**Product**
A free-standing, gas-tight cabinet that stores reticle pods in dry, clean nitrogen.

**Who needs it and why**
Photomask shops keep pods beside the exposure tools. Moisture and dust on a stored reticle cost a re-clean or a lost mask.

**Storage**
- At least 60 single-reticle pods, each 240 wide, 230 deep and 48 mm high, 0.8 kg loaded
- Any pod reached without moving another
- Pods earthed, and unable to creep forward

**Atmosphere**
- ISO Class 5 at the pods
- Below 10% RH within 60 minutes of closing, in a room at 45% RH
- 10 to 100 Pa above the room while nitrogen flows
- Nitrogen stops when the cabinet is opened

**Supplies**
- Nitrogen from overhead: 6.35 mm tube, up to 6 bar, at most 60 L/min
- Mains 110 to 240 V, under 100 W
- Room at 15 to 30 °C

**Place**
- Wall bay 1250 mm wide and 650 mm deep when closed; the wall takes M8 bolts
- 0.8 m of free floor on the right; all service without moving the cabinet
- Rolls in upright through a doorway 900 mm wide and 2100 mm high
- At most 300 kg empty

**Use**
- Gloved hands, no more than 30 N to open or close
- Any door swings at least 150° out of the way
- Everything near the pods can be wiped or taken out for washing

**Business**
- 120 cabinets a year
- Factory cost at most €9,000
- Maker: a stainless sheet-metal fabricator. There is no money for dedicated press dies, and one welder and one fitter build each cabinet.

**Design reasoning**

**How much gas, and where it goes**

Class 5 at the pods needs a steady sweep of filtered gas. I take a panel filter of 762 x 305 mm with a 20 mm rim, so 0.722 x 0.265 = 0.19 m² is open. At its rated 265 m³/h the face speed is 0.074 / 0.19 = 0.39 m/s. That is about 4,400 L/min, and the plant gives me 60. Blowing nitrogen through once is out. The cabinet has to circulate its own gas through a ULPA filter and add only what humidity control needs.

The body holds about 0.997 x 0.477 x 1.49 = 0.71 m³ and the filter housing 0.09 m³ more. At 35 L/min one volume takes 23 minutes. Going from 45 to 10% RH with good mixing takes ln 4.5 = 1.5 volumes, or 34 minutes. At 20 L/min it would take the full hour, so I set 35 and buy a flowmeter with a needle valve for 5 to 50 L/min.

**Fitting 60 pods and the machinery into the bay**

A 48 mm pod on a 1.2 mm tray at 56 mm pitch has nearly 7 mm to spare above it. Twelve levels fill an opening 687.5 mm high, and two openings stack under the doorway's limit. Two columns would give 48 places, three give 72. A fourth column at 300 mm pitch would take the width from 1100 mm over the wall brackets to 1400, outside the bay.

Fan, filter and gas units can go beside the rack or above it. A side column as wide as my hood is high, 332 mm, makes the cabinet 1432 mm wide. So they go on top, and the filter blows down through perforated trays. The gas returns through grilles at the foot of a wall 315 mm behind the front frame, and rises in the duct behind it. With 105 mm of ground clearance, a 1540 mm body and the hood, the lid lies at 1980 mm. The nitrogen coupling stands above it at 2080.

One tall door would be cheaper than two, but each opening would expose about 1.2 m² to the room. Two doors expose 0.6 m² at a time.

The filter is 762 mm long. The free floor on the right is 800 mm, so it slides out sideways and the hood's right side becomes the service side, with valve, regulator, flowmeter, display and mains inlet. The lid lifts off for the fan and the controller.

**Shell and rack**

Nearly all of the shell is 1.5 mm 304 sheet, laser-cut, folded and TIG-welded. Each side panel folds round into the door jamb, and three folded rails complete the front, so there is no separate frame. Outer faces are polished; ribs, pads and the filter housing, which nobody sees, are only passivated, to hold the cost. Two 3 mm channels under the floor carry castors and levelling feet.

Eight posts of 25 mm square tube carry the trays. I could weld runners to them, but runners trap dirt. Instead, 4 mm pins pass through the posts and stand out 10 mm each side, and every tray hangs on four of them by slots in its lips. It lifts out for washing. A loaded tray weighs about 1.5 kg and puts about 5 N on each rear pin, less on the front ones. Trays are 271 mm wide in a 275 mm bay, which leaves room for welding error. They lean back 3°, towards a 20 mm rear lip.

There are 8,640 trays a year, each with 96 round holes. A stamping die is ruled out, and cutting every hole by laser is slow, so the trays are turret-punched with a standard round tool, folded and electropolished.

**Doors that seal and still open lightly**

Each door is a folded pan closed to a box by four angles, with a toughened pane in a rubber bead. A hollow EPDM seal, 16 mm free, is squeezed to 12. I estimate 120 N at the latch for that, four times what a hand may be asked for. A lever with its roller on a 28 mm arm and the hand at 157 mm brings it to at most 120 x 28 / 157 = 21 N before friction. The roller passes over a crest, so the seal itself keeps the door shut.

Hinges sit on the door's edge and let it swing to 180°, where it lands on rubber buffers 43 mm from the pins. Hinge bases, latch bodies, levers and keepers are investment cast: each combines lugs, slots or curves that would be long milling jobs, and wax tools are small money beside press dies. The screws of hinge bases and keepers end in blind tapped pads behind the jambs, so no thread leaks.

**Fan, filter and gas train**

A 190 mm backward-curved wheel with a 24 V motor hangs on four rubber mounts. The spun inlet ring enters its eye with (131 − 125) / 2 = 3 mm all round. The filter must seal upward against its seat, yet slide out level. It rides on two acetal skids, and an M6 screw draws a wedge with 1 in 4 ramps under each. One turn lifts 0.25 mm, and 5.5 mm of lift squeezes the gasket from 8 to 5.5 mm.

Nitrogen passes a ball valve, regulator, solenoid valve and flowmeter, all bought and joined by hoses, and enters ahead of the fan. Designing a manifold for 120 a year would not pay. Both door switches lie in series with the relay that feeds the solenoid valve, so an open door stops the gas whatever the controller does.

Surplus gas lifts two PTFE discs in the roof. Each weighs 0.68 g on a 16 mm bore: 0.0067 N / 201 mm² = 33 Pa.

**Order of assembly**

Pins are pressed into the posts first. Floor, base, sides, rails and posts are welded while the chamber is open, then duct wall, roof and back, and the empty shell is polished, passivated and washed. Running gear and hinge bases follow. The hood is fitted out on the bench and bolted down on its gasket; then come the filter housing with its fan, the filter, the mains panel and the last of the wiring and hoses. Grilles, trays and doors go on last.

**Check against the brief**

- Capacity: met, 72 trays, each reached on its own. In the top row of each opening a pod passes under the rail with only 3 mm to spare; without those two rows there are still 66 places.
- Pods held back: met by the 3° lean and the rear lip. Earthing: to be tested from tray to stud.
- Class 5: to be tested, above all at the lowest trays with every place full, because pods shade the holes. The filter seat's welded edge also needs a leak scan.
- Drying: 34 minutes by calculation; to be tested with real pods, which give off moisture.
- Overpressure: the discs open at 33 Pa. The pressure at full flow is to be tested, also in the return duct, which lies on the fan's suction side.
- Gas stops on opening: to be tested. The relay does it, but both door switches have to be proved with their magnets, and the upper one's gap set.
- Nitrogen: flow met as set, 35 of at most 60 L/min, with a 6.35 mm coupling. For the 6 bar, coupling, ball valve and regulator are rated at 10; the hose's rating isn't specified yet and has to be.
- Power: 2.7 A x 24 V = 65 W, about 76 W from the mains at 85% efficiency; met on paper against 100 W, to be measured. The cabinet is specified for 110 to 240 V, to be tested at both ends.
- Room temperature: to be tested at 30 °C.
- Bay: met, 1100 of 1250 mm over the brackets and 586 of 650 mm from wall to lever. The brackets' 9 mm slots take the M8 bolts.
- Doorway: met if rolled in end first, 586 mm deep in 900, but with only 20 mm over the coupling; a ramp at the door needs care.
- Mass: estimated at 215 kg, to be weighed. Rolled in empty, it puts about 54 kg on each castor, rated at 100; where an uneven floor leaves two on a diagonal to carry it, they briefly see about 108. That is over the rating, so castors with a higher one must be chosen before release.
- Hand force: 21 N by calculation, to be tested.
- Door swing: met. The hinges allow 180°, though a neighbour beyond the free strip and deeper than about 470 mm stops the door earlier. At 150° it clears one 650 mm deep.
- Service in place: met for filter, fan, gas units and electronics, from front, right and top, though the lid needs a step and the filter takes up 762 of the 800 mm beside the cabinet. Missed for the lower door switch's cable, which runs up the back. Before release it must be led behind the sill and up the outside of the right side instead, under a cover that unscrews; that adds a part to pay for and to wipe round. Still to be worked out are the cable's way through the right base channel, a fixing for the cover that doesn't pierce the gas space, and an entry into the hood clear of the filter's way out. The model doesn't have this route yet.
- Cleaning: met near the pods; trays and grilles come out. The duct behind is wiped through the grille openings, and its upper part needs a long-handled wiper.
- Cost: not costed. Parts, and the hours of one welder and one fitter, must be priced against the €9,000 before release. Folded sheet, turret-punched trays, bought gas units and plain hidden surfaces serve it.

Some weak spots stay open. Unbolted, with both doors open, the cabinet tips at an estimated 3 to 7°, so it must be bolted to the wall before use. Each latch therefore has a cylinder lock, whose bolt drops behind the lever's tail and keeps the lever down. Both doors leave the factory locked, and the keys are held back until the wall bolts are tight. The tipping angle in that state has to be worked out before the cabinet is rolled over a ramp. Leaning with 100 N on the edge of a fully open door puts about 1.1 kN on each hinge; pins, screws, buffers and jamb have yet to be worked out for that. Without power no nitrogen flows, and the buyer has still to say how long pods may stand so. Spent gas leaves into the room, which needs ventilation and its own oxygen monitor; I have to ask the buyer for both.

design.py (build123d, millimetres) builds the pieces and their assembly, and ends with product, the parts list, where each made piece names the folder of its shop programs. Its other words: bodies: what moves as one, the first standing still; joins: how the copies of a body hold; joints: a tree, each at 0 in the pose drawn; stops: copies that meet at the end of a range; order: each copy with the way it comes from, and how far; show: about six seconds of the product at work; in_place: wound, tied or threaded where it sits; carries: the load of its use; yearly: how many are made in a year; spec: the ratings, loads, sizes and flows of such a product; aside: pushed off its place meanwhile; drives: what moves each axis; tools: tool points with their payload; harnesses: wires and cables with their ends, holds and runs, cut to length. Part 1 of 5:

FILE: design.py
"""Nitrogen storage cabinet for reticle pods: 72 trays behind two doors, with fan, ULPA filter and gas train in the hood."""

import math

from build123d import *

# The origin is on the floor under the middle of the front frame; y runs to the rear.

# ---------------------------------------------------------------- stock and standards
SHEET, TRAY_SHEET, PLATE = 1.5, 1.2, 3  # every bend has an inside radius of one thickness
BEND = 2 * SHEET  # outside radius
GASKET, GASKET_FITTED = 4.3, 3  # flat gaskets of skived sponge, drawn free and squeezed by 30%
CORNER = 3  # radius of laser-cut corners
SEAM = 0.2  # gap in a corner that is welded shut
CLEAR = {3: 3.4, 4: 4.5, 5: 5.5, 6: 6.6, 8: 9}
STUD_HOLE = 8  # passes the flange of an M6 weld stud
SPACER_D, SPACER_HOLE = 12, 11.7  # a ring on each stud stops the flange when its gasket is squeezed
CLINCH_HOLE = {4: 5.4, 5: 6.4}
G8, G8_PITCH = 9.728, 0.907  # ISO 228 G1/8
COARSE = {3: 0.5, 4: 0.7, 5: 0.8, 6: 1}  # ISO 261 pitches
RUN_OUT = 3  # pitches of drilled hole under a blind thread
REAMING = 0.2  # left in a hole for the reamer
POINT = math.tan(math.radians(90 - 118 / 2))  # height of a drill's point over its radius
BREAK = 0.5  # chamfer on turned ends
SEALING_T, PORT_RING_FITTED = 1.5, 1.2  # the rubber rings of the plenum's ports are drawn free
WIDE_RING, PORT_RING = ((bore, bore + 4, SEALING_T) for bore in (20, 12))  # sizes of DIN 7603, for M20 and M12
WELD_NUTS = {8: (14, 6.5, 10.5), 16: (24, 13, 18.8)}  # DIN 929: across flats, height, and the hole that takes its collar
WASHER = (6.4, 12, 1.6)  # ISO 7089 M6
SPRING_WASHERS = {3: (3.1, 6.2, 0.8), 4: (4.1, 7, 1.2), 8: (8.1, 12.7, 2)}  # bore, outside, thickness

# ---------------------------------------------------------------- body
WIDTH, DEPTH, HEIGHT = 1000, 500, 2080
BASE_Z, BODY_H = 105, 1540
JAMB, END_RAIL, MID_RAIL, FRAME_D = 60, 45, 75, 30
HALF = WIDTH / 2
INNER = HALF - SHEET
OPENING, OPENING_H = WIDTH - 2 * JAMB, (BODY_H - MID_RAIL) / 2 - END_RAIL
FLOOR_Z, MID_Z, ROOF_Z = BASE_Z + END_RAIL, BASE_Z + BODY_H / 2, BASE_Z + BODY_H
CHAMBER_H = ROOF_Z - SHEET - FLOOR_Z
DUCT_Y, WALL_FLANGE = 315, 20
BACK_Y = DEPTH - WALL_FLANGE  # outer face of the recessed back
RETURN_OPENING, GRILLE, GRILLE_SCREWS = (212, 170), (246, 184), 230  # the return duct is cleaned from the front, behind each column's grille
RETURN_SLOT, RETURN_PITCH, RETURN_COUNT, RETURN_Z = (60, 10), (18, 70), (12, 2), GRILLE[1] / 2 + 3
CHANNEL_X, CHANNEL_H = 290, END_RAIL - SHEET  # inner wall and height of the base channels
RIB_INSETS, RIB_SNIPE = (8, 95), 8  # ribs cross the channels on both sides of each castor and under the outer rear posts
# Standing free with both doors open, the cabinet tips at 3 to 7 degrees, as its castors point: the brackets are bolted to a wall before use.
ANCHOR_W, ANCHOR_T, ANCHOR_REACH, ANCHOR_FOOT, ANCHOR_SLOT = 30, 4, 50, 25, (28, 9)  # the slot for an M8 wall bolt keeps clear of the bend
ANCHOR_Z, ANCHOR_PITCH, ANCHOR_TOP_X, ANCHOR_SLOT_AT, ANCHOR_R = 285, 760, 405, 30, 3

CASTOR_X, CASTOR_INSET, CASTOR_TRAIL = 435, 45, 35
CASTOR_PLATE, CASTOR_HOLES = (84, 66), (64, 46)
WHEEL_D, WHEEL_W, HUB_D, AXLE_D, FORK_W = 75, 32, 50, 8, 44
AXLE_Z = WHEEL_D / 2 - BASE_Z  # from the castor's seat
CASTORS = [(side * CASTOR_X, y) for side in (-1, 1) for y in (CASTOR_INSET, DEPTH - CASTOR_INSET)]
CASTOR_BOLTS = [(x + i * CASTOR_HOLES[0] / 2, y + j * CASTOR_HOLES[1] / 2) for x, y in CASTORS for i in (-1, 1) for j in (-1, 1)]
FOOT_X, FOOT_Y, FOOT_LIFT, FOOT_NUT_Z, FOOT_NUT_H = 325, 45, 8, 97, 14.8
FOOT_D, FOOT_H, FOOT_THREAD, FOOT_PITCH, FOOT_HEX, FOOT_STEM = 65, 35, 16, 2, 11, 80

# ---------------------------------------------------------------- rack
POST, POST_WALL, POST_R, POST_PITCH_Y = 25, 1.2, 2, 180
VENT_D, VENT_Z = 4, 4  # at the weld of each end, so that a tube drains and is swept
COLUMNS, COLUMN_PITCH, LEVELS, TRAY_PITCH = 3, 300, 12, 56
POST_XS = [(i - COLUMNS / 2) * COLUMN_PITCH for i in range(COLUMNS + 1)]
POST_YS = [FRAME_D + POST / 2, FRAME_D + POST / 2 + POST_PITCH_Y]
POST_L = CHAMBER_H - SEAM
RIB_YS = sorted([*RIB_INSETS, POST_YS[1], *[DEPTH - inset for inset in RIB_INSETS]])
COMB_W, COMB_NOTCH, COMB_ZS = 25, 12, (MID_Z, ROOF_Z - END_RAIL / 2)  # behind the rails, notched ties hold each row of posts to its pitch
TRAY_PLAY = 4  # between its posts: a bay may be so much narrower, or wider
TRAY_W, TRAY_D, TRAY_LIP, TRAY_LIP_R, TRAY_TILT = COLUMN_PITCH - POST - TRAY_PLAY, 260, 20, 3, 3
TRAY_Y, TRAY_SILL = 22, 18  # front edge, and the lowest one's height over its rail
TRAY_XS = [x + COLUMN_PITCH / 2 for x in POST_XS[:-1]]
TRAY_ZS = [sill + TRAY_SILL + i * TRAY_PITCH for sill in (FLOOR_Z, MID_Z + MID_RAIL / 2) for i in range(LEVELS)]
NOTCH_MOUTH, NOTCH_END, NOTCH_D, NOTCH_R = 106, 66, 45, 20
PERF_D, PERF_PITCH, PERF_ROW, PERF_FIRST, PERF_COUNT = 11, 25, 22, 18, (10, 11)
TRAY_PIN, TRAY_PIN_L, TRAY_PIN_Z = 4, 45, 4  # pressed through the posts against a stop, so far over a tray's front edge
TRAY_SLOT, TRAY_SLOT_IN = 6, 12  # each tray hangs on four pins by slots in its lips, and lifts out for cleaning
POD_KG, PODS = 0.8, 66

# ---------------------------------------------------------------- doors
OVERHANG = 50  # the faces of doors and hood stand so far before the frame
DOOR_W, DOOR_H, DOOR_GAP, DOOR_RIM = 940, 746, 18, 27
SEAL_FREE, SEAL_SHUT, SEAL_BASE, SEAL_WALL = 16, 12, 4, 1
SEAL_BULBS = [(0, 17, SEAL_FREE, 7), (20, DOOR_RIM, 11, 3)]  # from and to the door's edge, height, radius
SEAL_VENT, SEAL_VENT_Z, SEAL_VENT_PITCH = 2, 6.5, 140  # the wide bulb breathes to the room
DOOR_D = OVERHANG - SEAL_SHUT
DOOR_ZS = [MID_Z + way * (DOOR_H + DOOR_GAP) / 2 for way in (1, -1)]  # upper, lower
DOOR_OPEN, DOOR_MAX = 106, 180
DOOR_PULL = 0.03  # degrees past shut while the latch roller crosses the crest of its keeper
WINDOW_W, WINDOW_H, WINDOW_R = 495, 420, 70  # over the bead
BEAD_W, BEAD_LAP, BEAD_PROUD, GLASS = 15, 5.5, 3, 5

HINGE_X, HINGE_Y, HINGE_PITCH = 485, -32, 475
HINGE_ZS = [z + way * HINGE_PITCH / 2 for z in DOOR_ZS for way in (1, -1)]
HINGE_H, HINGE_R, HINGE_LUG, HINGE_SOLE = 110, 12, 22, 14
HINGE_SCREWS, COUNTERBORE_D, COUNTERBORE = 40, 10, 5.5
PIN_D, PIN_L, PIN_HEAD = 8, 32, (12, 1.5)  # a short pin slips into each lug by hand
PIN_GROOVE, PIN_SET_SCREW = (6.5, 5), 8  # diameter and width; an M4 set screw so long enters it
BUSH_D, BUSH_L, BUSH_FLANGE, BUSH_PRESS = 10, 10, (15, 1), 0.03
LEAF_END_PLAY, LEAF_HOLE = 0.6, 6  # the leaf's screws lie between the pins, and are tightened on the hung door
LEAF_H = HINGE_H - 2 * HINGE_LUG - 2 * BUSH_FLANGE[1] - LEAF_END_PLAY
EDGE_Y, LEAF_SCREWS, LEAF_GRIP, NUT_PLATE, NUT_PLATE_SIZE = OVERHANG + HINGE_Y, 28, 4.5, 5, (26, 120)
BUFFER_D, BUFFER_H, BUFFER_STUD, BUFFER_OUT = 30, 15, 16, 28  # the open door lands on a buffer beside each hinge, 43 from the pin
BUFFER_Y = HINGE_Y + EDGE_Y + BUFFER_H
HINGE_PAD, KEEPER_PAD, PAD_D, PAD_THREAD, JAMB_RELIEF = (25, 80), (30, 50), 20, 12, 4  # blind tapped pads and ribs behind the jambs
JAMB_RIB_ZS = [z + way * (HINGE_PAD[1] + PLATE) / 2 for z in HINGE_ZS for way in (1, -1)]
JAMB_RIB_ZS += [ROOF_Z - END_RAIL - PLATE / 2, *[MID_Z + way * (MID_RAIL + PLATE) / 2 for way in (1, -1)]]

# The latch is drawn about the lever's pin.
LATCH_W, LATCH_Y, LATCH_DROP = 24, -58, 36
LATCH_X = -(DOOR_W + LATCH_W) / 2
LATCH_FRONT, LATCH_BACK, LATCH_TOP, LATCH_BOTTOM = -8, 34, 79, -65
LATCH_SLOT, LATCH_SLOT_ZS, LATCH_SCREW_ZS, LATCH_POCKET_ZS = 17, (-36, 42), (71.5, -52), (70.5, -43.5, -55.5)
CAST_R = 1  # edges and roots of the investment castings
LEVER_W, LEVER_FORK, LEVER_L, LEVER_SWING, LEVER_PIN = 16, 10, 165, 35, 5
LEVER_TAIL, GRIP_Y, GRIP_Z, GRIP_T, TIP_Y, TIP_T = (14, 40), -28, -60, 10, -25, 8  # the handle bows out to its grip and tapers to the tip
ROLLER_ARM, ROLLER_D, ROLLER_PIN, NOSE_R, STOP_PIN = 28, 8, 4, 6.5, 4
DOWEL_PRESS = 0.02  # the dowels' holes are reamed so much under size
LEVER_BUSH, ROLLER_W, RUNNING_PLAY = (7, 5), LEVER_FORK - 0.6, 0.1
BUSH_PLAY = 0.08  # before a bush is pressed in, which closes it by 0.025
STOP_AT = Vector(0, ROLLER_ARM, -NOSE_R - STOP_PIN / 2).rotate(Axis.X, -LEVER_SWING)
KEEPER_H, KEEPER_T, KEEPER_Z, KEEPER_ARM, KEEPER_ROOT, KEEPER_SCREWS = 38, 4, 2, 5, 14, (13, 24)
KEEPER_SHIFT = 1.5  # each way in its slots, to meet the fork of the hung door
HOOK_Y, HOOK_BROW, HOOK_TIP, HOOK_CREST, HOOK_THROAT, HOOK_TOP = 11, 5, (16.5, -12.5), -5, 6, 15
HOOK_ROOM = 2.5  # before and over the hook, in the fork of the lifted lever
LOCK_D, LOCK_Z, LOCK_SEAT, LOCK_THROW, LOCK_CASE = 16, 52, 15, 7, 18
BOLT_W, BOLT_T, BOLT_ENDS, BOLT_SET_BACK = 12, 3, (-11, 7.5), 0.7  # thrown, it covers 6 of the lever's tail, 3 under the case
SET_SCREW_AT = Vector(LATCH_W / 2, LOCK_SEAT - 5, LOCK_Z)

MAGNET_XS, MAGNET_Y, MAGNET_D, MAGNET_L = (-440, -260), 29, 10, 25  # upright in the upper door's top edge and the lower door's bottom edge
# Both door switches lie outside the gas space, with their reeds upright like the magnets.
BARREL_D, BARREL_L, BARREL_NUT = 8, 32, (13, 4)  # the upper stands end-on over its magnet in the hood's floor, and two nuts set its gap
BARREL_GAP, BARREL_BEHIND = 13, 6  # over the door's edge; behind the magnet's axis, so that it opens on a door that the latch has not caught
BARREL_AT = (MAGNET_XS[0], MAGNET_Y - OVERHANG + BARREL_BEHIND)
REED, REED_SPACER, REED_STUDS, REED_EAR, REED_Z = (29, 19, 7), (5, 8, 3), 17, -5, 132  # the lower stands beside its magnet, behind the sill

# ---------------------------------------------------------------- hood
HOOD_Z, HOOD_TOP = ROOF_Z + GASKET_FITTED, 1980
HOOD_H, DECK_Z, LID_Z = HOOD_TOP - HOOD_Z, HOOD_Z + SHEET, HOOD_TOP - SHEET
FACE_IN = SHEET - OVERHANG  # inner side of the hood's face
OPTION_X = -460
KNOCK_ROUND, KNOCK_SLOT, KNOCK_SQUARE = (OPTION_X, 1940, 44), (OPTION_X, 1830, 35, 165), (-305, 1850, 215, 200)  # x, z, sizes
KNOCK_SLIT, KNOCK_TAB = 1.5, 2
BUZZER_Z, BUZZER_HOLE, BUZZER_CIRCLE, BUZZER_STUDS = 1685, 4, 12, 40
CONTROL_Z, RUN_X, LAMP_X, LAMP_PITCH = 1776, -145, -50, 35
AMBER_X, GREEN_X, MUTE_X, RED_X = (LAMP_X + i * LAMP_PITCH for i in range(4))
LAMP_THREAD, RUN_THREAD, BUTTON_TRAVEL = 12, 19, 1.5
LAMP_DEEP, MUTE_DEEP, RUN_DEEP, TAG_L, TAG_PITCH, BUZZER_H = 24, 18, 30, 5, 5, 15  # behind the face
BOARD_X, BOARD_Z, BOARD_HOLES = 7, 1810, (210, 135)
BOARD, BOARD_NOTCH, STANDOFF = (226, 151, 1.6), (150, 61), 15
BOARD_R, BOARD_HOLE, BOARD_POSTS = 3, 3.2, [(-22, -4), (22, -4)]  # two posts back the lamps' connector

# ---------------------------------------------------------------- LED display and its keys, in the hood's right side
DISPLAY_Y, DISPLAY_Z = 40, 1912
DISPLAY_BOARD, DISPLAY_HOLES, DISPLAY_STANDOFF = (80, 90, 1.6), (70, 80), 10
DIGITS_AT, ROW_PITCH, DISPLAY_CUT, LENS_T = 13, 23, (52, 44), 2
DIGIT_ROWS = [DIGITS_AT + way * ROW_PITCH / 2 for way in (1, -1)]  # humidity over temperature
DIGITS, DIGIT_PITCH, SEGMENT, SEGMENT_PITCH = (50.3, 19, 8), 12.7, (5, 1.4), 6.4
KEY_Y, KEY_PITCH = -33, 25
KEYS = {"set": -KEY_PITCH, "down": 0, "up": KEY_PITCH}

# ---------------------------------------------------------------- lid, and the service cover in the hood's right side
LEDGE, LEDGE_DROP, LEDGE_L, LID_SKIRT, LID_PLAY, LID_RELIEF = 25, 12, 980, 15, 0.5, (5, 2)
LID_SCREWS = [(x, y) for y in (-34, 486) for x in (-450, -150, 150, 450)]
LID_NOTCH, RISER_NOTCH = (ANCHOR_W + 10, 2 * ANCHOR_FOOT + 4), 18
ACCESS, ACCESS_Z = (370, 140), 1726
COVER, COVER_SCREWS, COVER_R = (410, 154), (392, 100), 6
COVER_VENT, COVER_VENT_PITCH, COVER_VENTS = (44, 4), (54, 10), (3, 5)
THUMB_HEAD, THUMB_COLLAR, THUMB_GROOVES = (16, 3.5), (8, 6), 46  # DIN 464 M4

# ---------------------------------------------------------------- fan and filter
FILTER, FILTER_Y, FILTER_RIM = (762, 305, 69), 187.5, 20
FILTER_SEAL_W, FILTER_SEAL, FILTER_SEAL_FITTED = 15, 8, 5.5  # on top of the frame; drawn free, and squeezed by 31%
FILTER_ROOM = FILTER[1] + 5  # between the walls that guide it
SUPPLY = (-FILTER[0] / 2 + FILTER_RIM, FILTER[0] / 2 - FILTER_RIM, FILTER_Y - FILTER[1] / 2 + FILTER_RIM, DUCT_Y - 5)
SCREEN_SLOT, SCREEN_PITCH, SCREEN_COUNT = (56, 6), (15, 64), (47, 4)
INTAKE, GASKET_SET_BACK = (-380, 380, 375, 445), 6  # the roof gasket's cut edges lie out of the stream
PLENUM_X, PLENUM_FRONT, PLENUM_BACK, PLENUM_TOP, PLENUM_FLANGE = 412, FILTER_Y - FILTER_ROOM / 2 - SHEET, 450, 1960, 23
PLENUM_Z, PLENUM_IN = DECK_Z + GASKET_FITTED, PLENUM_X - SHEET
PLENUM_H = PLENUM_TOP - PLENUM_Z
STEP_Y, STEP_Z = 175, 1790  # the plenum is low in front, so that controller, lamps and buttons lie in an open bay under the lid
PLENUM_STUD_OUT = 13
HATCH_LAP, HATCH_CORNER, HATCH_NOTCH = 24, 12, 14
SILL_Z, SEAT_Z = PLENUM_Z + BEND + BREAK + HATCH_LAP, 1761  # the side hatch's sill, and the face that the filter seals against
SEAT_TAB, SEAT_TAB_XS = 20, (-360, -120, 120, 360)  # the seat's tabs stand in slots of both walls, and are welded over
HATCH_OPENING, HATCH_Z = (FILTER_ROOM, SEAT_Z - SILL_Z), (SILL_Z + SEAT_Z) / 2  # in the plenum's right end, for the filter
FAN_HATCH_OPENING, FAN_HATCH_Y = (315, 120), 266  # in its top
# The filter slides in level on two skids, its seal 3 clear of the seat. A screw then draws a five-fold wedge under each skid, 0.25 of lift a turn.
RAIL_W, RAIL_H, RAIL_LIP, SKID_W, WEDGE_W = 24, 24, 10, 20, 15
RAIL_PITCH, WEDGE_Z = FILTER_ROOM - RAIL_W, PLENUM_Z + SHEET
WEDGE_T, SKID_T, SKID_STOP, SKID_NOSE, SKID_END_PLAY = 8, 10, 10, 3, 2
RAMPS, RAMP_PITCH, RAMP_H, RAMP_RUN, RAMP_FLAT = 5, 152, 9, 4, 10  # they rise 1 in 4
LIFT, LIFT_MAX = SEAT_Z - FILTER_SEAL_FITTED - FILTER[2] - (WEDGE_Z + WEDGE_T + RAMP_H + SKID_T), 8  # 5.5 as set; the rest takes up a shallow filter
WEDGE_HEAD, WEDGE_THREAD, WEDGE_WINDOW, WEDGE_SCREW, WEDGE_SCREW_H = 55, 15, (33, 7), 50, 10
RAMP_XS = [-WEDGE_HEAD - CORNER - RAMP_FLAT - i * RAMP_PITCH for i in range(RAMPS)]  # their feet, from the wedge's end
DRAW_HOLES = [(way * RAIL_PITCH / 2, WEDGE_Z + WEDGE_SCREW_H - HATCH_Z) for way in (-1, 1)]  # from the middle of the side hatch
BRIDGE_L, BRIDGE_W, BRIDGE_ROOM = 10, 32, (10, 7.5)  # for cable ties in the gas, where no adhesive may be
FAN_WALL_Y, FAN_Z = FILTER_Y + FILTER_ROOM / 2, 1865
FAN_D, FAN_H, FAN_EYE, FAN_BLADES, FAN_BOLT_CIRCLE, FAN_RPM = 190, 69, 131, 7, 58, 3000
RING_D, RING_THROAT, RING_H, RING_R, RING_SHEET, RING_LAP = 170, 123, 14, 10, 1, 2  # it leaves 3 all round in the wheel's eye
RING_SCREWS = (112, 112)
FAN_Y = FAN_WALL_Y - RING_H + RING_LAP - FAN_H  # the motor's seat
MOUNT_H, MOUNT_THREAD, MOUNT_PITCH = 15, 4, (280, 50)
MOUNT_SAG = 1  # the fan is drawn unloaded, so far over the ring's axis; its weight and the rubber's creep bring it down on to it
BRACKET_W, BRACKET_SPAN, BRACKET_L, BRACKET_BORE = 80, 244, 304, 24
BRACKET_H = FAN_WALL_Y - MOUNT_H - FAN_Y
BAFFLE_W, BAFFLE_D, BAFFLE_PITCH, BAFFLE_HOLES = 320, 110, 20, (15, 5)
GLAND_X, TRANSMITTER_X, PORT_Z, PORT_THREAD = 250, -240, 1835, 12
GLAND_L, FAN_CABLE, TRANSMITTER = 21, 6, (50, 44, 28)

# ---------------------------------------------------------------- side bays: supply, probe and bleed valves left, controls right
BAY_X, TAP_Y, PROBE_Y, BLEED_YS = 462, 82, 175, (128, 275)
ROOF_BOSSES = [(-BAY_X, y) for y in (TAP_Y, PROBE_Y, *BLEED_YS)]  # all open into the pod chamber, behind the filter
CABLE_X, CABLE_Y, CABLE_HOLE, GROMMET_BORE = -370, 489, 10, 5  # the lower door switch's cable rises in the rear recess
HOOD_STUDS = [(side * BAY_X, y) for side in (-1, 1) for y in (20, 225, 350, 462)]
PLENUM_STUDS = [(x, y) for y in (PLENUM_FRONT - PLENUM_STUD_OUT, PLENUM_BACK + PLENUM_STUD_OUT) for x in (-390, -150, 150, 390)]
PLENUM_STUDS += [(side * (PLENUM_X + PLENUM_STUD_OUT), y) for side, y in ((-1, 110), (-1, 310), (1, 382))]  # the hatch's frame stiffens the right flange
ROOF_STUDS = HOOD_STUDS + PLENUM_STUDS

SPIGOT_D, BOSS_D = 24, 28  # of the bosses welded into roof and plenum
SOCKET_H, G8_IN, PROBE_THREAD, PROBE_PITCH, PROBE_IN, PROBE_D, PROBE_TOP = 20, 9, 20, 1.5, 10, 12, 55
BLEED_BORE, BLEED_SHOULDER, BLEED_SEAT, BLEED_RIM = 16, 8, 22, 3
BLEED_THREAD, BLEED_PITCH, BLEED_RELIEF, CAP_RELIEF = 24, 1.5, (21.6, 3.15), (24.4, 2.5)  # reliefs: diameter, width
CAP_D, CAP_ROOF, CAP_VENTS, CAP_VENT_D = 32, 3, 6, 5
DISC_D, DISC_T, DISC_LIFT = 20, 1, 6  # 0.68 g on the bore lifts at 33 Pa
CAP_GUIDE, CAP_STEP, CAP_DEPTH = DISC_D + 0.5, BLEED_SEAT - BLEED_SHOULDER - 1, BLEED_SEAT - BLEED_SHOULDER + DISC_T + DISC_LIFT

# The gas units sit in the hood's right side, which is set up with 0.8 m of room. The shut-off valve comes first, at the front corner,
# where a hand reaches it from the doors; then the gas runs forward through regulator, solenoid valve and flowmeter.
VALVE_Y, VALVE_Z = 40, 1832
GAS_Z, GAS_DEPTH, REGULATOR_Y, SOLENOID_Y = 1885, 28, 315, 212
HOSE_D, HOSE_BORE, GAS_BORE, FITTING_L, HOSE_STOP, PORT_L = 6, 6.2, 4, 19, 2, 14
ELBOW_H, ELBOW_REACH = 14, 21
VALVE_BODY, VALVE_NECK, BALL_D, BALL_STEM, BALL_SQUARE, HANDLE_Z = 24, 16, 13, 6, (4, 4, 8), 12
HANDLE_SCREW_AT, HANDLE_SCREW = Vector(0, -VALVE_NECK / 2, BALL_SQUARE[2] / 2), 6
REGULATOR_BODY, REGULATOR_NECK, REGULATOR_KNOB = 44, 39, (36, 38)
SOLENOID_BODY, SOLENOID_SCREWS, VALVE_SEAT, VALVE_STROKE, ORIFICE, PLUNGER = (30, 22), 20, 4, 1.5, 2.5, (8, 30)
METER, METER_Y, METER_Z, METER_PORTS, METER_NECK, METER_TICKS = (25, 110, 28), 105, 1905, 76, 14, 10  # a tick for each 5 L/min
NECK_L = GAS_DEPTH + SHEET - ELBOW_H
NEEDLE_D, NEEDLE_SEAT, NEEDLE_PITCH, KNOB = 7, 10, 0.5, (20, 14)
NEEDLE_TURNS, PURGE_TURNS = 3, 2  # from shut: the most, and as set for 35 L/min
PURGE_Y, PURGE_Z = 415, 1935  # the gas enters the suction chamber, ahead of fan and filter
RISER_X, RISER_L, RISER_D, RISER_BORE, RISER_HEX, INLET_L = 340, 120, 14, 7, (24, 25), 24
RISER_Y, RISER_Z = DEPTH - SHEET - RISER_HEX[0] / 2, HEIGHT - INLET_L - RISER_L

IEC_Y, IEC_Z, DSUB_Z = 425, 1730, 1695
IEC_CUT, DSUB_CUT, DSUB_SCREWS = (27.5, 47.5), (10, 18.5), 25  # IEC 60320 C14 with switch and fuse; nine-pin D-sub
IEC_DEEP, IEC_TABS = 24, {"L": (5, 14), "N": (-5, 14), "PE": (0, -11.5)}
BOOT_SPAN, BOOT_WALL, BOOT_OUTLET, BOOT_NECK = (9, 55), 1.5, (36, 8), 6  # covers the inlet's tabs; the wires leave toward the back by a slot that takes no finger
BOOT_GRIP, BOOT_TIE = 0.3, (4.8, 1.3)  # its mouth is so much inside the cut-out; a cable tie keeps it on, so that it takes a tool to bare the tabs
DSUB_PITCH, DSUB_DEEP = 2.77, 14
DSUB_PINS = [(-1.42, (2 - i) * DSUB_PITCH) for i in range(5)] + [(1.42, (1.5 - i) * DSUB_PITCH) for i in range(4)]  # female: 1 at the right of the wide row
PANEL_X, PANEL_YS, PANEL_FLANGE, PANEL_H, PANEL_SHELF = -420, (230, 450), 35, 120, (70, 50)  # it hangs from the plenum's top, and lifts out
PANEL_STUDS = [(-397, y) for y in (260, 420)]
SUPPLY_BOX, SUPPLY_HOLES, SUPPLY_Y, SUPPLY_Z, SUPPLY_THREAD = (129, 97, 30), (105, 77), 295, 1902, 2  # a screw that enters further may touch live parts
POLE_X, POLE_Z, POLE_PITCH, POLES = 57.5, 15, 9.5, {"L": -3, "N": -2, "PE": -1, "GND": 1, "+24V_IN": 2}  # on the supply's strip of seven
RAIL_L, RAIL_SCREWS = 64, 52
TERMINAL_W, TERMINAL_L, TERMINAL_ENTRY = 5.2, 47.7, 25
TERMINALS, END_STOPS = {"+24V_IN": -2.5, "GND": -1.5, "PE": 0.5, "N": 1.5, "L": 2.5}, (-3.5, -0.5, 3.5)  # in widths from the rail's middle
EARTH_STUDS = {"inlet": (INNER, 475, 1685), "bonding": (INNER, 475, 1745)}
STUD_FLANGE, RING_T, WASHER_T, CHAIN_TAG = 0.8, 0.8, 0.7, 2
BASE_NUT_H = 5.2
LUG_SEAT = GASKET_FITTED + BASE_NUT_H + WASHER[2]  # an earth lug lies on a washer and a base nut, which a ring keeps off the stud's flange
TIE_MOUNT, TIE_MOUNT_H, DOOR_TIE_PITCH, LEAD_BOSS = 19, 4.5, 270, 5
FRONT_LANE, SIDE_LANE, MAINS_LANE = -38, 1780, 1850  # the looms run along here on the hood's floor, its left side and its back
LEDGE_LANE, LEDGE_TIES = FACE_IN + 14, (210, 310, 415)  # the cables of supply and display under the lid's ledge
FLOOR_LANE = -205  # and the lower door's lead under the floor
DOOR_PLUG = (-415, CABLE_Y, SIDE_LANE)  # the hood's loom parts from the lower door's lead here
CHAIN_Y, CHAIN_Z, CHAIN_LINK, CHAIN_W, CHAIN_WIRE, CHAIN_LINKS = 440, 132, 16, 11, 3, 7

UP, DOWN, RIGHT, LEFT, REAR, FRONT = (0, 0, 1), (0, 0, -1), (1, 0, 0), (-1, 0, 0), (0, 1, 0), (0, -1, 0)
ON = (Align.CENTER, Align.CENTER, Align.MIN)
UNDER = (Align.CENTER, Align.CENTER, Align.MAX)
CUT = Mode.SUBTRACT


# ================================================================ helpers
def outline(*corners):
    """A polygon; a corner (u, v, r) is rounded, or chamfered where r is negative."""
    with BuildSketch(mode=Mode.PRIVATE) as shape:
        points = [corner[:2] for corner in corners]
        turn = sum(a[0] * b[1] - b[0] * a[1] for a, b in zip(points, points[1:] + points[:1]))
        Polygon(*(points if turn > 0 else points[::-1]), align=None)
        for corner in corners:
            if len(corner) == 3:
                (fillet if corner[2] > 0 else chamfer)(shape.vertices().sort_by_distance(corner[:2])[0], abs(corner[2]))
    return shape.sketch


def folded(*points, t=SHEET):
    """The section of a sheet with square bends. One face runs through the points, and the metal lies on its left."""
    points = [Vector(p) for p in points]
    lefts = [Vector(UP).cross(b - a).normalized() for a, b in zip(points, points[1:])]
    near, far = [(points[0],)], [(points[0] + lefts[0] * t,)]
    for point, before, after in zip(points[1:], lefts, lefts[1:]):
        outside = before.cross(after).Z > 0
        near.append((point, 2 * t if outside else t))
        far.append((point + (before + after) * t, t if outside else 2 * t))
    near.append((points[-1],))
    far.append((points[-1] + lefts[-1] * t,))
    return outline(*[(p.X, p.Y, *radius) for p, *radius in near + far[::-1]])


def turned(*profile):
    """Half a section (r, z), to revolve about z."""
    return Plane.XZ * outline(*profile)


def tap_drill(d, pitch=None):
    return round((d - (pitch or COARSE[d])) * 20) / 20


def drilled(d, depth):
    """A blind hole down from z = 0, with the drill's point."""
    with BuildPart(mode=Mode.PRIVATE) as hole:
        revolve(turned((0, 0), (d / 2, 0), (d / 2, -depth), (0, -depth - POINT * d / 2)), Axis.Z)
    return hole.part


def tapped(d, depth, pitch=None):
    """A blind thread down from z = 0, with room for the tap under it."""
    with BuildPart(mode=Mode.PRIVATE) as hole:
        Cylinder(d / 2, depth, align=UNDER)
        add(drilled(tap_drill(d, pitch), depth + RUN_OUT * (pitch or COARSE[d])))
    return hole.part


def hexagon(flats, z=0):
    with BuildSketch(Plane.XY.offset(z), mode=Mode.PRIVATE) as shape:
        RegularPolygon(flats / 2, 6, major_radius=False)
    return shape.sketch


def window(x0, x1, y0, y1, r=CORNER):
    return outline((x0, y0, r), (x1, y0, r), (x1, y1, r), (x0, y1, r))


def block(x0, x1, y0, y1, z0, z1):
    return Solid.make_box(abs(x1 - x0), y1 - y0, z1 - z0, Plane((min(x0, x1), y0, z0)))


def at(point, axis=UP, x=None):
    """A place whose z points along the axis."""
    return Location(Plane(point, x or (REAR if axis[0] else RIGHT), axis))


def grid(pitch):
    return [(i * pitch[0] / 2, j * pitch[1] / 2) for i in (-1, 1) for j in (-1, 1)]


def pair(place, pitch, z=0):
    return [place * Pos(way * pitch / 2, 0, z) for way in (-1, 1)]


def lead_boss(place, d=7):
    """The strain relief that ends where a bought unit's cable leaves it."""
    return place * Cylinder(d / 2, LEAD_BOSS, align=UNDER, mode=Mode.PRIVATE)


# Where the bought units' cables leave them.
MOTOR_LEAD = at((0, 0, -LEAD_BOSS), DOWN)
COIL_LEAD = at((-SOLENOID_BODY[0] / 2 - LEAD_BOSS, 30, -GAS_DEPTH - 8), LEFT)
TRANSMITTER_LEAD = at((TRANSMITTER[0] / 2 + LEAD_BOSS, 0, TRANSMITTER[2] / 2), RIGHT)
REED_LEAD = at((-REED[0] / 2, 5, REED[2] / 2), LEFT)

# The mouths of the push-in ports that are not on the gas units' common axis.
ELBOW_PORT = at((ELBOW_REACH, 0, ELBOW_H), RIGHT)
TRANSMITTER_PORT = at((-TRANSMITTER[0] / 2 - PORT_L, 0, TRANSMITTER[2] / 2), LEFT)


# ================================================================ body
def side_panel(side, screw, holes):
    """Side and jamb in one, about the middle of its front corner. The jamb turns in along the openings and meets the rails flush."""
    with BuildPart() as panel:
        extrude(folded((0, DEPTH), (0, 0), (JAMB, 0)), amount=BODY_H / 2, both=True)
        for sill in (FLOOR_Z - MID_Z, MID_RAIL / 2):
            add(block(JAMB - BEND - 1, JAMB, 0, SHEET, sill - SHEET, sill + OPENING_H + SHEET), mode=CUT)
            extrude(Plane.XY.offset(sill) * folded((JAMB / 2, 0), (JAMB, 0), (JAMB, FRAME_D)), amount=OPENING_H)
        if side > 0:
            mirror(about=Plane.YZ, mode=Mode.REPLACE)
        with Locations(*[at((x - side * HALF, 0, z - MID_Z), FRONT) for x, z in holes]):
            Hole(CLEAR[screw] / 2, SHEET)
    return panel.part


def make_left_side_panel():
    return side_panel(-1, 4, [(LATCH_X + u, z - LATCH_DROP + KEEPER_Z + v) for z in DOOR_ZS for u, v in grid(KEEPER_SCREWS)])


def make_right_side_panel():
    return side_panel(1, 5, [(HINGE_X, z + way * HINGE_SCREWS / 2) for z in HINGE_ZS for way in (-1, 1)])


def make_end_rail():
    with BuildPart() as rail:
        extrude(Plane.YZ * folded((0, END_RAIL), (0, 0), (FRAME_D, 0)), amount=OPENING / 2, both=True)
    return rail.part


def make_middle_rail():
    with BuildPart() as rail:
        extrude(Plane.YZ * folded((FRAME_D, MID_RAIL / 2), (0, MID_RAIL / 2), (0, -MID_RAIL / 2), (FRAME_D, -MID_RAIL / 2)), amount=OPENING / 2, both=True)
    return rail.part


def make_floor():
    jamb, rear = OPENING / 2, BACK_Y - SHEET
    with BuildPart() as floor:
        extrude(outline((-INNER, SHEET, SHEET), (-jamb, SHEET), (-jamb, FRAME_D), (jamb, FRAME_D), (jamb, SHEET), (INNER, SHEET, SHEET), (INNER, rear), (-INNER, rear)), amount=-SHEET)
    return floor.part


def screen_slots():
    """Under the filter the roof is a slotted screen, which spreads the gas and keeps hands off the medium. It stays whole over the posts."""
    middle = (SUPPLY[2] + SUPPLY[3]) / 2
    slots = [(place.position.X, place.position.Y + middle) for place in GridLocations(*SCREEN_PITCH, *SCREEN_COUNT).local_locations]
    return [(x, y) for x, y in slots if abs(y - POST_YS[1]) > (POST + SCREEN_SLOT[0]) / 2 or all(abs(x - post) > (POST + SCREEN_SLOT[1]) / 2 for post in POST_XS)]


def make_roof():
    with BuildPart() as roof:
        extrude(outline((-INNER, SHEET, SHEET), (INNER, SHEET, SHEET), (INNER, DEPTH), (-INNER, DEPTH)), amount=-SHEET)
        with BuildSketch():
            add(window(*INTAKE))
            with Locations(*screen_slots()):
                SlotOverall(*SCREEN_SLOT, rotation=90)
        extrude(amount=-SHEET, mode=CUT)
        with Locations(*ROOF_BOSSES):
            Hole((SPIGOT_D + SEAM) / 2)
        with Locations((CABLE_X, CABLE_Y)):
            Hole(CABLE_HOLE / 2 + 1)
    return roof.part


def make_duct_wall():
    """Its openings reach down to the floor, so that the duct is wiped out through them."""
    with BuildPart() as wall:
        extrude(folded((-INNER, WALL_FLANGE), (-INNER, 0), (INNER, 0), (INNER, WALL_FLANGE)), amount=CHAMBER_H)
        with BuildSketch(Plane.XZ):
            with Locations(*[(x, 0) for x in TRAY_XS]):
                RectangleRounded(RETURN_OPENING[0], 2 * RETURN_OPENING[1], CORNER)
                with Locations((0, RETURN_Z)), GridLocations(GRILLE_SCREWS, 0, 2, 1):
                    Circle(CLINCH_HOLE[4] / 2)
        extrude(amount=-SHEET, mode=CUT)
    return wall.part


def make_return_grille():
    with BuildPart() as grille:
        with BuildSketch():
            RectangleRounded(*GRILLE, COVER_R)
            with GridLocations(*RETURN_PITCH, *RETURN_COUNT):
                SlotOverall(*RETURN_SLOT, rotation=90, mode=CUT)
        extrude(amount=SHEET)
        with GridLocations(GRILLE_SCREWS, 0, 2, 1):
            Hole(CLEAR[4] / 2)
    return grille.part


def make_back_panel():
    """Stands on the base channels."""
    with BuildPart() as panel:
        extrude(folded((-INNER, WALL_FLANGE), (-INNER, -SHEET), (INNER, -SHEET), (INNER, WALL_FLANGE)), amount=CHAMBER_H + SHEET)
    return panel.part


def base_channel(side):
    with BuildPart() as channel:
        section = folded((CHANNEL_X, CHANNEL_H), (CHANNEL_X, 0), (INNER, 0), (INNER, CHANNEL_H), t=PLATE)
        extrude(Plane.XZ.offset(-DEPTH) * section, amount=DEPTH - BEND)
        add(block(CHANNEL_X, CHANNEL_X + PLATE, 0, FRAME_D + 1, CHANNEL_H - SHEET, CHANNEL_H), mode=CUT)  # clears the seam of rail and floor
        with Locations(*[p for p in CASTOR_BOLTS if p[0] > 0]):
            Hole(WELD_NUTS[8][2] / 2)
        with Locations((FOOT_X, FOOT_Y)):
            Hole(WELD_NUTS[FOOT_THREAD][2] / 2)
        if side < 0:
            mirror(about=Plane.YZ, mode=Mode.REPLACE)
    return channel.part


def make_left_base_channel():
    return base_channel(-1)


def make_right_base_channel():
    return base_channel(1)


def make_channel_rib():
    """Its cut corners clear the channel's bends and let the wash water out."""
    half = (INNER - CHANNEL_X) / 2 - PLATE - SEAM
    with BuildPart() as rib:
        extrude(outline((-half, PLATE, -RIB_SNIPE), (half, PLATE, -RIB_SNIPE), (half, CHANNEL_H), (-half, CHANNEL_H)), amount=PLATE / 2, both=True)
    return rib.part


def square_tube(length):
    with BuildPart() as tube:
        with BuildSketch():
            RectangleRounded(POST, POST, POST_R)
            RectangleRounded(POST - 2 * POST_WALL, POST - 2 * POST_WALL, POST_R - POST_WALL, mode=CUT)
        extrude(amount=length)
    return tube.part


def vented_tube(length):
    with BuildPart() as tube:
        add(square_tube(length))
        with Locations(*[at((0, POST / 2, z), REAR) for z in (VENT_Z, length - VENT_Z)]):  # drain and vent
            Hole(VENT_D / 2, 2 * POST_WALL)
    return tube.part


def make_floor_bearer():
    """Spans from channel to channel under a row of posts."""
    return vented_tube(2 * CHANNEL_X)


def make_anchor_bracket():
    """The foot lies on z = 0 and the slotted leg against the wall, at y = 0."""
    with BuildPart() as bracket:
        extrude(Plane.YZ * folded((-ANCHOR_FOOT, 0), (0, 0), (0, ANCHOR_REACH), t=ANCHOR_T), amount=ANCHOR_W / 2, both=True)
        fillet(bracket.edges().filter_by(Axis.Y).group_by(Axis.Z)[-1], ANCHOR_R)
        with BuildSketch(Plane.XZ):
            with Locations((0, ANCHOR_SLOT_AT)):
                SlotOverall(*ANCHOR_SLOT, rotation=90)
        extrude(amount=ANCHOR_T, mode=CUT)
    return bracket.part


def jamb_pad(x, wide, high, screw, holes):
    """Fills the corner of jamb and side, and is welded to both; drawn about its holes, which are blind to keep the gas in."""
    side = math.copysign(1, x)
    with BuildPart() as pad:
        with Locations((side * (INNER - wide / 2) - x, 0)):
            Box(wide, high, PAD_D, align=UNDER)
        chamfer(pad.edges().filter_by(Axis.Y).group_by(Axis.Z)[-1].sort_by(Axis.X)[-1 if side > 0 else 0], SHEET)
        with Locations(*holes):
            add(tapped(screw, PAD_THREAD), mode=CUT)
    return pad.part


def make_hinge_pad():
    return jamb_pad(HINGE_X, *HINGE_PAD, 5, [(0, way * HINGE_SCREWS / 2) for way in (-1, 1)])


def make_keeper_pad():
    return jamb_pad(LATCH_X, *KEEPER_PAD, 4, grid(KEEPER_SCREWS))


def make_jamb_rib():
    """Ties the jamb's walls together at the hinge pads and the rails, against the door's twist. It stands off behind the seal's land, which is not welded."""
    wide, pad, deep = JAMB - BEND, HINGE_PAD[0], FRAME_D - BEND
    with BuildPart() as rib:
        extrude(outline((0, 0, -SHEET), (0, deep), (-wide, deep), (-wide, JAMB_RELIEF), (-pad, JAMB_RELIEF, CORNER / 2), (-pad, 0)), amount=PLATE / 2, both=True)
    return rib.part


# ================================================================ rack
def make_post():
    with BuildPart() as post:
        add(vented_tube(POST_L))
        with Locations(*[at((0, 0, z + TRAY_PIN_Z - FLOOR_Z), RIGHT) for z in TRAY_ZS]):
            Hole(TRAY_PIN / 2)
    return post.part


def make_post_comb():
    """Spans from side to side behind a row of posts; the ends of its notches lie on y = 0."""
    with BuildPart() as comb:
        with BuildSketch():
            with Locations((0, COMB_W / 2 - COMB_NOTCH)):
                Rectangle(2 * INNER, COMB_W)
            with Locations(*[(x, -COMB_NOTCH) for x in POST_XS]):
                RectangleRounded(POST + SEAM, 2 * COMB_NOTCH, PLATE / 2, mode=CUT)
        extrude(amount=PLATE / 2, both=True)
    return comb.part


def perforations():
    """Staggered holes that let the clean gas fall through a tray; none at the finger notch."""
    holes = []
    for row in range(PERF_COUNT[1]):
        count, y = PERF_COUNT[0] - row % 2, PERF_FIRST + row * PERF_ROW
        holes += [((i - (count - 1) / 2) * PERF_PITCH, y) for i in range(count)]
    return [(x, y) for x, y in holes if y > NOTCH_D + PERF_D or abs(x) > NOTCH_MOUTH / 2]


def folded_tray():
    half, bend = TRAY_W / 2, 2 * TRAY_SHEET
    with BuildPart() as tray:
        extrude(Plane.XZ * folded((-half, TRAY_LIP), (-half, 0), (half, 0), (half, TRAY_LIP), t=TRAY_SHEET), amount=bend - TRAY_D)
        fillet(tray.edges().filter_by(Axis.X).group_by(Axis.Z)[-1].group_by(Axis.Y)[0], TRAY_LIP_R)
        extrude(Plane.YZ * folded((TRAY_D - TRAY_LIP, 0), (TRAY_D, 0), (TRAY_D, TRAY_LIP), t=TRAY_SHEET), amount=half - 2 * bend, both=True)  # rear stop
        extrude(outline((-NOTCH_MOUTH / 2, 0), (NOTCH_MOUTH / 2, 0), (NOTCH_END / 2, NOTCH_D, NOTCH_R), (-NOTCH_END / 2, NOTCH_D, NOTCH_R)), amount=TRAY_SHEET, mode=CUT)
        with BuildSketch():
            with Locations(*perforations()):
                Circle(PERF_D / 2)
        extrude(amount=TRAY_SHEET, mode=CUT)
    return tray.part


def tray_slots():
    """Where each slot's crown lies on its pin; the pins are level, so the rear slots are the deeper."""
    pins = [Vector(0, y - TRAY_Y, TRAY_PIN_Z).rotate(Axis.X, TRAY_TILT) for y in POST_YS]
    return [(pin.Y, pin.Z + TRAY_PIN / 2) for pin in pins]


def make_tray():
    with BuildPart() as tray:
        add(folded_tray())
        for side, y, crown in [(side, *slot) for side in (-1, 1) for slot in tray_slots()]:
            with BuildSketch(Plane.YZ.offset(side * TRAY_W / 2)):
                with Locations((y, 0)):
                    SlotOverall(2 * crown, TRAY_SLOT, rotation=90)
            with BuildSketch():
                with Locations((side * TRAY_W / 2, y)):
                    SlotOverall(2 * TRAY_SLOT_IN, TRAY_SLOT)
            extrude(amount=2 * TRAY_SHEET, both=True, mode=CUT)
    return tray.part


# ================================================================ doors, drawn shut about the middle of the outer face
def magnet_hole(way):
    return at((MAGNET_XS[way == DOWN], MAGNET_Y, way[2] * DOOR_H / 2), way)


def make_door_pan():
    w, h = DOOR_W / 2, DOOR_H / 2

    def section(half):
        return folded((-half, DOOR_D), (-half, 0), (half, 0), (half, DOOR_D))

    with BuildPart() as pan:
        extrude(section(w), amount=h - BEND, both=True)
        extrude(Plane.ZY * section(h), amount=w - BEND, both=True)
        for side in (-1, 1):  # the walls run on to close the corners
            add(block(side * w, side * (w - SHEET), BEND, DOOR_D, -h, h))
            with Locations((0, (BEND + DOOR_D) / 2, side * (h - SHEET / 2))):
                Box(DOOR_W - 2 * (SHEET + SEAM), DOOR_D - BEND, SHEET)
        extrude(window_shape(BEAD_LAP, 0), amount=SHEET, mode=CUT)
        with Locations(*[at((w, EDGE_Y, a + b), RIGHT) for a, b in grid((HINGE_PITCH, LEAF_SCREWS))]):
            Hole(CLEAR[5] / 2, BEND)
        with Locations(*[at((-w, EDGE_Y, z - LATCH_DROP), LEFT) for z in LATCH_SCREW_ZS]):
            Hole(CLINCH_HOLE[5] / 2, BEND)
        with Locations(magnet_hole(UP), magnet_hole(DOWN)):
            Hole(MAGNET_D / 2, BEND)
    return pan.part

def door_rim(length):
    """A mitred angle along x that closes the door's edge to a box; the seal's seat lies on z = 0."""
    with BuildPart() as rim:
        extrude(Plane.YZ * folded((DOOR_RIM, SHEET - DOOR_D), (DOOR_RIM, 0), (SHEET, 0)), amount=length / 2 - DOOR_RIM, both=True)
        mitre = [(length / 2 - SEAM - y, y) for y in (SHEET, DOOR_RIM - BEND)]
        extrude(outline(*mitre, *[(-x, y) for x, y in mitre[::-1]]), amount=-SHEET)
    return rim.part


def make_long_door_rim():
    return door_rim(DOOR_W)


def make_short_door_rim():
    return door_rim(DOOR_H)


def seal_section():
    """A wide hollow bulb along the door's edge seals; a lower, stiffer one inside it takes a slam."""
    def bulb(start, end, low, high, r):
        return outline((start, low), (end, low), (end, high, r), (start, high, r))

    with BuildSketch(mode=Mode.PRIVATE) as section:
        Rectangle(DOOR_RIM, SEAL_BASE, align=(Align.MIN, Align.MIN))
        for start, end, high, r in SEAL_BULBS:
            add(bulb(start, end, 0, high, r))
            add(bulb(start + SEAL_WALL, end - SEAL_WALL, SEAL_BASE, high - SEAL_WALL, r - SEAL_WALL), mode=CUT)
    return section.sketch


def seal_vents(length):
    return [(place.position.X, 0, SEAL_VENT_Z) for place in GridLocations(SEAL_VENT_PITCH, 0, length // SEAL_VENT_PITCH, 1).local_locations]


def door_seal(length):
    """Runs along x and is mitred; its outer edge lies on y = 0."""
    with BuildPart() as seal:
        extrude(Plane.YZ * seal_section(), amount=length / 2, both=True)
        for end in (-length / 2, length / 2):
            extrude(outline((end, 0), (end, DOOR_RIM), (end - math.copysign(DOOR_RIM, end), DOOR_RIM)), amount=2 * SEAL_FREE, mode=CUT)
        with Locations(*[at(vent, FRONT) for vent in seal_vents(length)]):
            Hole(SEAL_VENT / 2, 2 * SEAL_WALL)
    return seal.part


def make_long_door_seal():
    return door_seal(DOOR_W)


def make_short_door_seal():
    return door_seal(DOOR_H)


def window_shape(inset, y):
    with BuildSketch(Plane((0, y, 0), RIGHT, REAR), mode=Mode.PRIVATE) as shape:
        RectangleRounded(WINDOW_W - 2 * inset, WINDOW_H - 2 * inset, WINDOW_R - inset)
    return shape.sketch


def make_pane():
    with BuildPart() as pane:
        extrude(window_shape(BEAD_W - BEAD_LAP, 0), amount=GLASS)
    return pane.part


def make_window_bead():
    with BuildPart() as bead:
        extrude(window_shape(0, -BEAD_PROUD) - window_shape(BEAD_W, -BEAD_PROUD), amount=GLASS + 2 * BEAD_PROUD, dir=REAR)
        fillet(bead.edges().filter_by(Axis.Y, reverse=True), BEAD_PROUD - 0.5)
        extrude(window_shape(-1, 0) - window_shape(BEAD_LAP, 0), amount=SHEET, dir=REAR, mode=CUT)
        extrude(window_shape(BEAD_W - BEAD_LAP, 0), amount=GLASS, mode=CUT)
    return bead.part


# ---------------------------------------------------------------- edge hinge, about its pin
def hinge_casting(stock=0):
    """Sole and two lugs; the gap between the lugs is cast with stock and milled."""
    sole, lug = -HINGE_Y - HINGE_SOLE - stock, HINGE_H / 2 - HINGE_LUG - stock
    with BuildPart(mode=Mode.PRIVATE) as base:
        with BuildSketch():
            Circle(HINGE_R)
            Rectangle(2 * HINGE_R, -HINGE_Y, align=(Align.CENTER, Align.MIN))
        extrude(amount=HINGE_H / 2, both=True)
        fillet(base.edges().filter_by(Axis.Z, reverse=True).filter_by(Axis.X, reverse=True), 2 * CAST_R)
        root = [CAST_R] if stock else []
        extrude(Plane.YZ * outline((-HINGE_R, -lug), (sole, -lug, *root), (sole, lug, *root), (-HINGE_R, lug)), amount=HINGE_R, both=True, mode=CUT)
    return base.part


def pin_set_screws(x):
    return [at((x, 0, way * (HINGE_H - HINGE_LUG) / 2), RIGHT) for way in (1, -1)]


def make_hinge_base():
    with BuildPart() as base:
        add(hinge_casting())
        with Locations((0, 0, HINGE_H / 2)):
            CounterSinkHole(PIN_D / 2, PIN_D / 2 + BREAK, counter_sink_angle=90)
        with Locations(*[at((0, -HINGE_Y - HINGE_SOLE, way * HINGE_SCREWS / 2), FRONT) for way in (-1, 1)]):
            CounterBoreHole(CLEAR[5] / 2, COUNTERBORE_D / 2, COUNTERBORE)
        with Locations(*pin_set_screws(HINGE_R)):
            Hole(4 / 2, HINGE_R)  # M4
    return base.part


def make_hinge_leaf():
    """Swings clear of the base's sole all the way to the buffer."""
    door = DOOR_W / 2 - HINGE_X
    with BuildPart() as leaf:
        extrude(outline((door, HINGE_R), (door, door), (HINGE_R, door, HINGE_R), (HINGE_R, HINGE_R, HINGE_R)), amount=LEAF_H / 2, both=True)
        Hole(BUSH_D / 2)
        with Locations(*[at((HINGE_R, 0, way * LEAF_SCREWS / 2), RIGHT) for way in (-1, 1)]):
            CounterBoreHole(LEAF_HOLE / 2, COUNTERBORE_D / 2, HINGE_R - door - LEAF_GRIP)
    return leaf.part


def make_hinge_pin():
    """A set screw in the lug enters its groove; its end runs in the leaf's bush."""
    run, root, (head, high) = (PIN_D - RUNNING_PLAY) / 2, PIN_GROOVE[0] / 2, PIN_HEAD
    near, far = ((way * PIN_GROOVE[1] - HINGE_LUG) / 2 for way in (1, -1))
    shank = [(run, 0, 0.4), (run, near), (root, near), (root, far), (run, far), (run, 1.5 - PIN_L), (run - 0.6, -PIN_L), (0, -PIN_L)]
    with BuildPart() as pin:
        revolve(turned((0, high), (head / 2, high, 1), (head / 2, 0), *shank), Axis.Z)
    return pin.part


def make_hinge_bush():
    rim, t, seat = BUSH_FLANGE[0] / 2, BUSH_FLANGE[1], (BUSH_D + BUSH_PRESS) / 2
    with BuildPart() as bush:
        revolve(turned((PIN_D / 2, t), (rim, t), (rim, 0), (seat, 0), (seat, t - BUSH_L, -0.3), (PIN_D / 2, t - BUSH_L)), Axis.Z)
    return bush.part


def make_leaf_nut_plate():
    with BuildPart() as plate:
        with BuildSketch():
            RectangleRounded(*NUT_PLATE_SIZE, CORNER)
        extrude(amount=NUT_PLATE)
        with GridLocations(0, LEAF_SCREWS, 1, 2):
            Hole(5 / 2)  # M5
    return plate.part


def make_buffer_bracket():
    """Its foot is welded to the side, over a hinge's pad, on z = 0; the buffer sits on y = 0."""
    with BuildPart() as bracket:
        extrude(Plane.YZ * folded((0, ANCHOR_REACH), (0, 0), (ANCHOR_FOOT, 0), t=ANCHOR_T), amount=HINGE_PAD[1] / 2, both=True)
        fillet(bracket.edges().filter_by(Axis.Y).group_by(Axis.Z)[-1], BUFFER_D / 2)
        with Locations(at((0, 0, BUFFER_OUT), FRONT)):
            Hole(CLEAR[8] / 2)
    return bracket.part


def make_door_buffer():
    with BuildPart() as buffer:
        revolve(turned((0, -BUFFER_STUD), (8 / 2, -BUFFER_STUD), (8 / 2, 0), (BUFFER_D / 2, 0), (BUFFER_D / 2, BUFFER_H, 2), (0, BUFFER_H)), Axis.Z)
    return buffer.part


# ---------------------------------------------------------------- compression latch, about the lever's pin
def cored_pocket(wide, z0, z1, deep):
    with BuildPart(mode=Mode.PRIVATE) as pocket:
        extrude(Plane.XZ.offset(-LATCH_BACK) * window(-wide / 2, wide / 2, z0, z1), amount=deep)
        fillet(pocket.edges().group_by(Axis.Y)[0], CAST_R)
    return pocket.part


def latch_casting():
    """A slot for the lever, a recess for the lock above it, and cored pockets in the back."""
    side = outline((LATCH_FRONT, LATCH_BOTTOM, 8), (LATCH_BACK, LATCH_BOTTOM, 3), (LATCH_BACK, LATCH_TOP, 3), (LATCH_FRONT, LATCH_TOP, 14))
    with BuildPart(mode=Mode.PRIVATE) as body:
        extrude(Plane.YZ * side, amount=LATCH_W / 2, both=True)
        fillet(body.edges().filter_by(Axis.X, reverse=True), CAST_R)
        extrude(Plane.XZ * window(-LATCH_SLOT / 2, LATCH_SLOT / 2, *LATCH_SLOT_ZS), amount=LATCH_BACK, both=True, mode=CUT)
        add(cored_pocket(LATCH_SLOT, 0, LOCK_Z + 12, LATCH_BACK - LOCK_SEAT), mode=CUT)
        for z in LATCH_POCKET_ZS:
            add(cored_pocket(8, z - 4.5, z + 4.5, 3), mode=CUT)
    return body.part
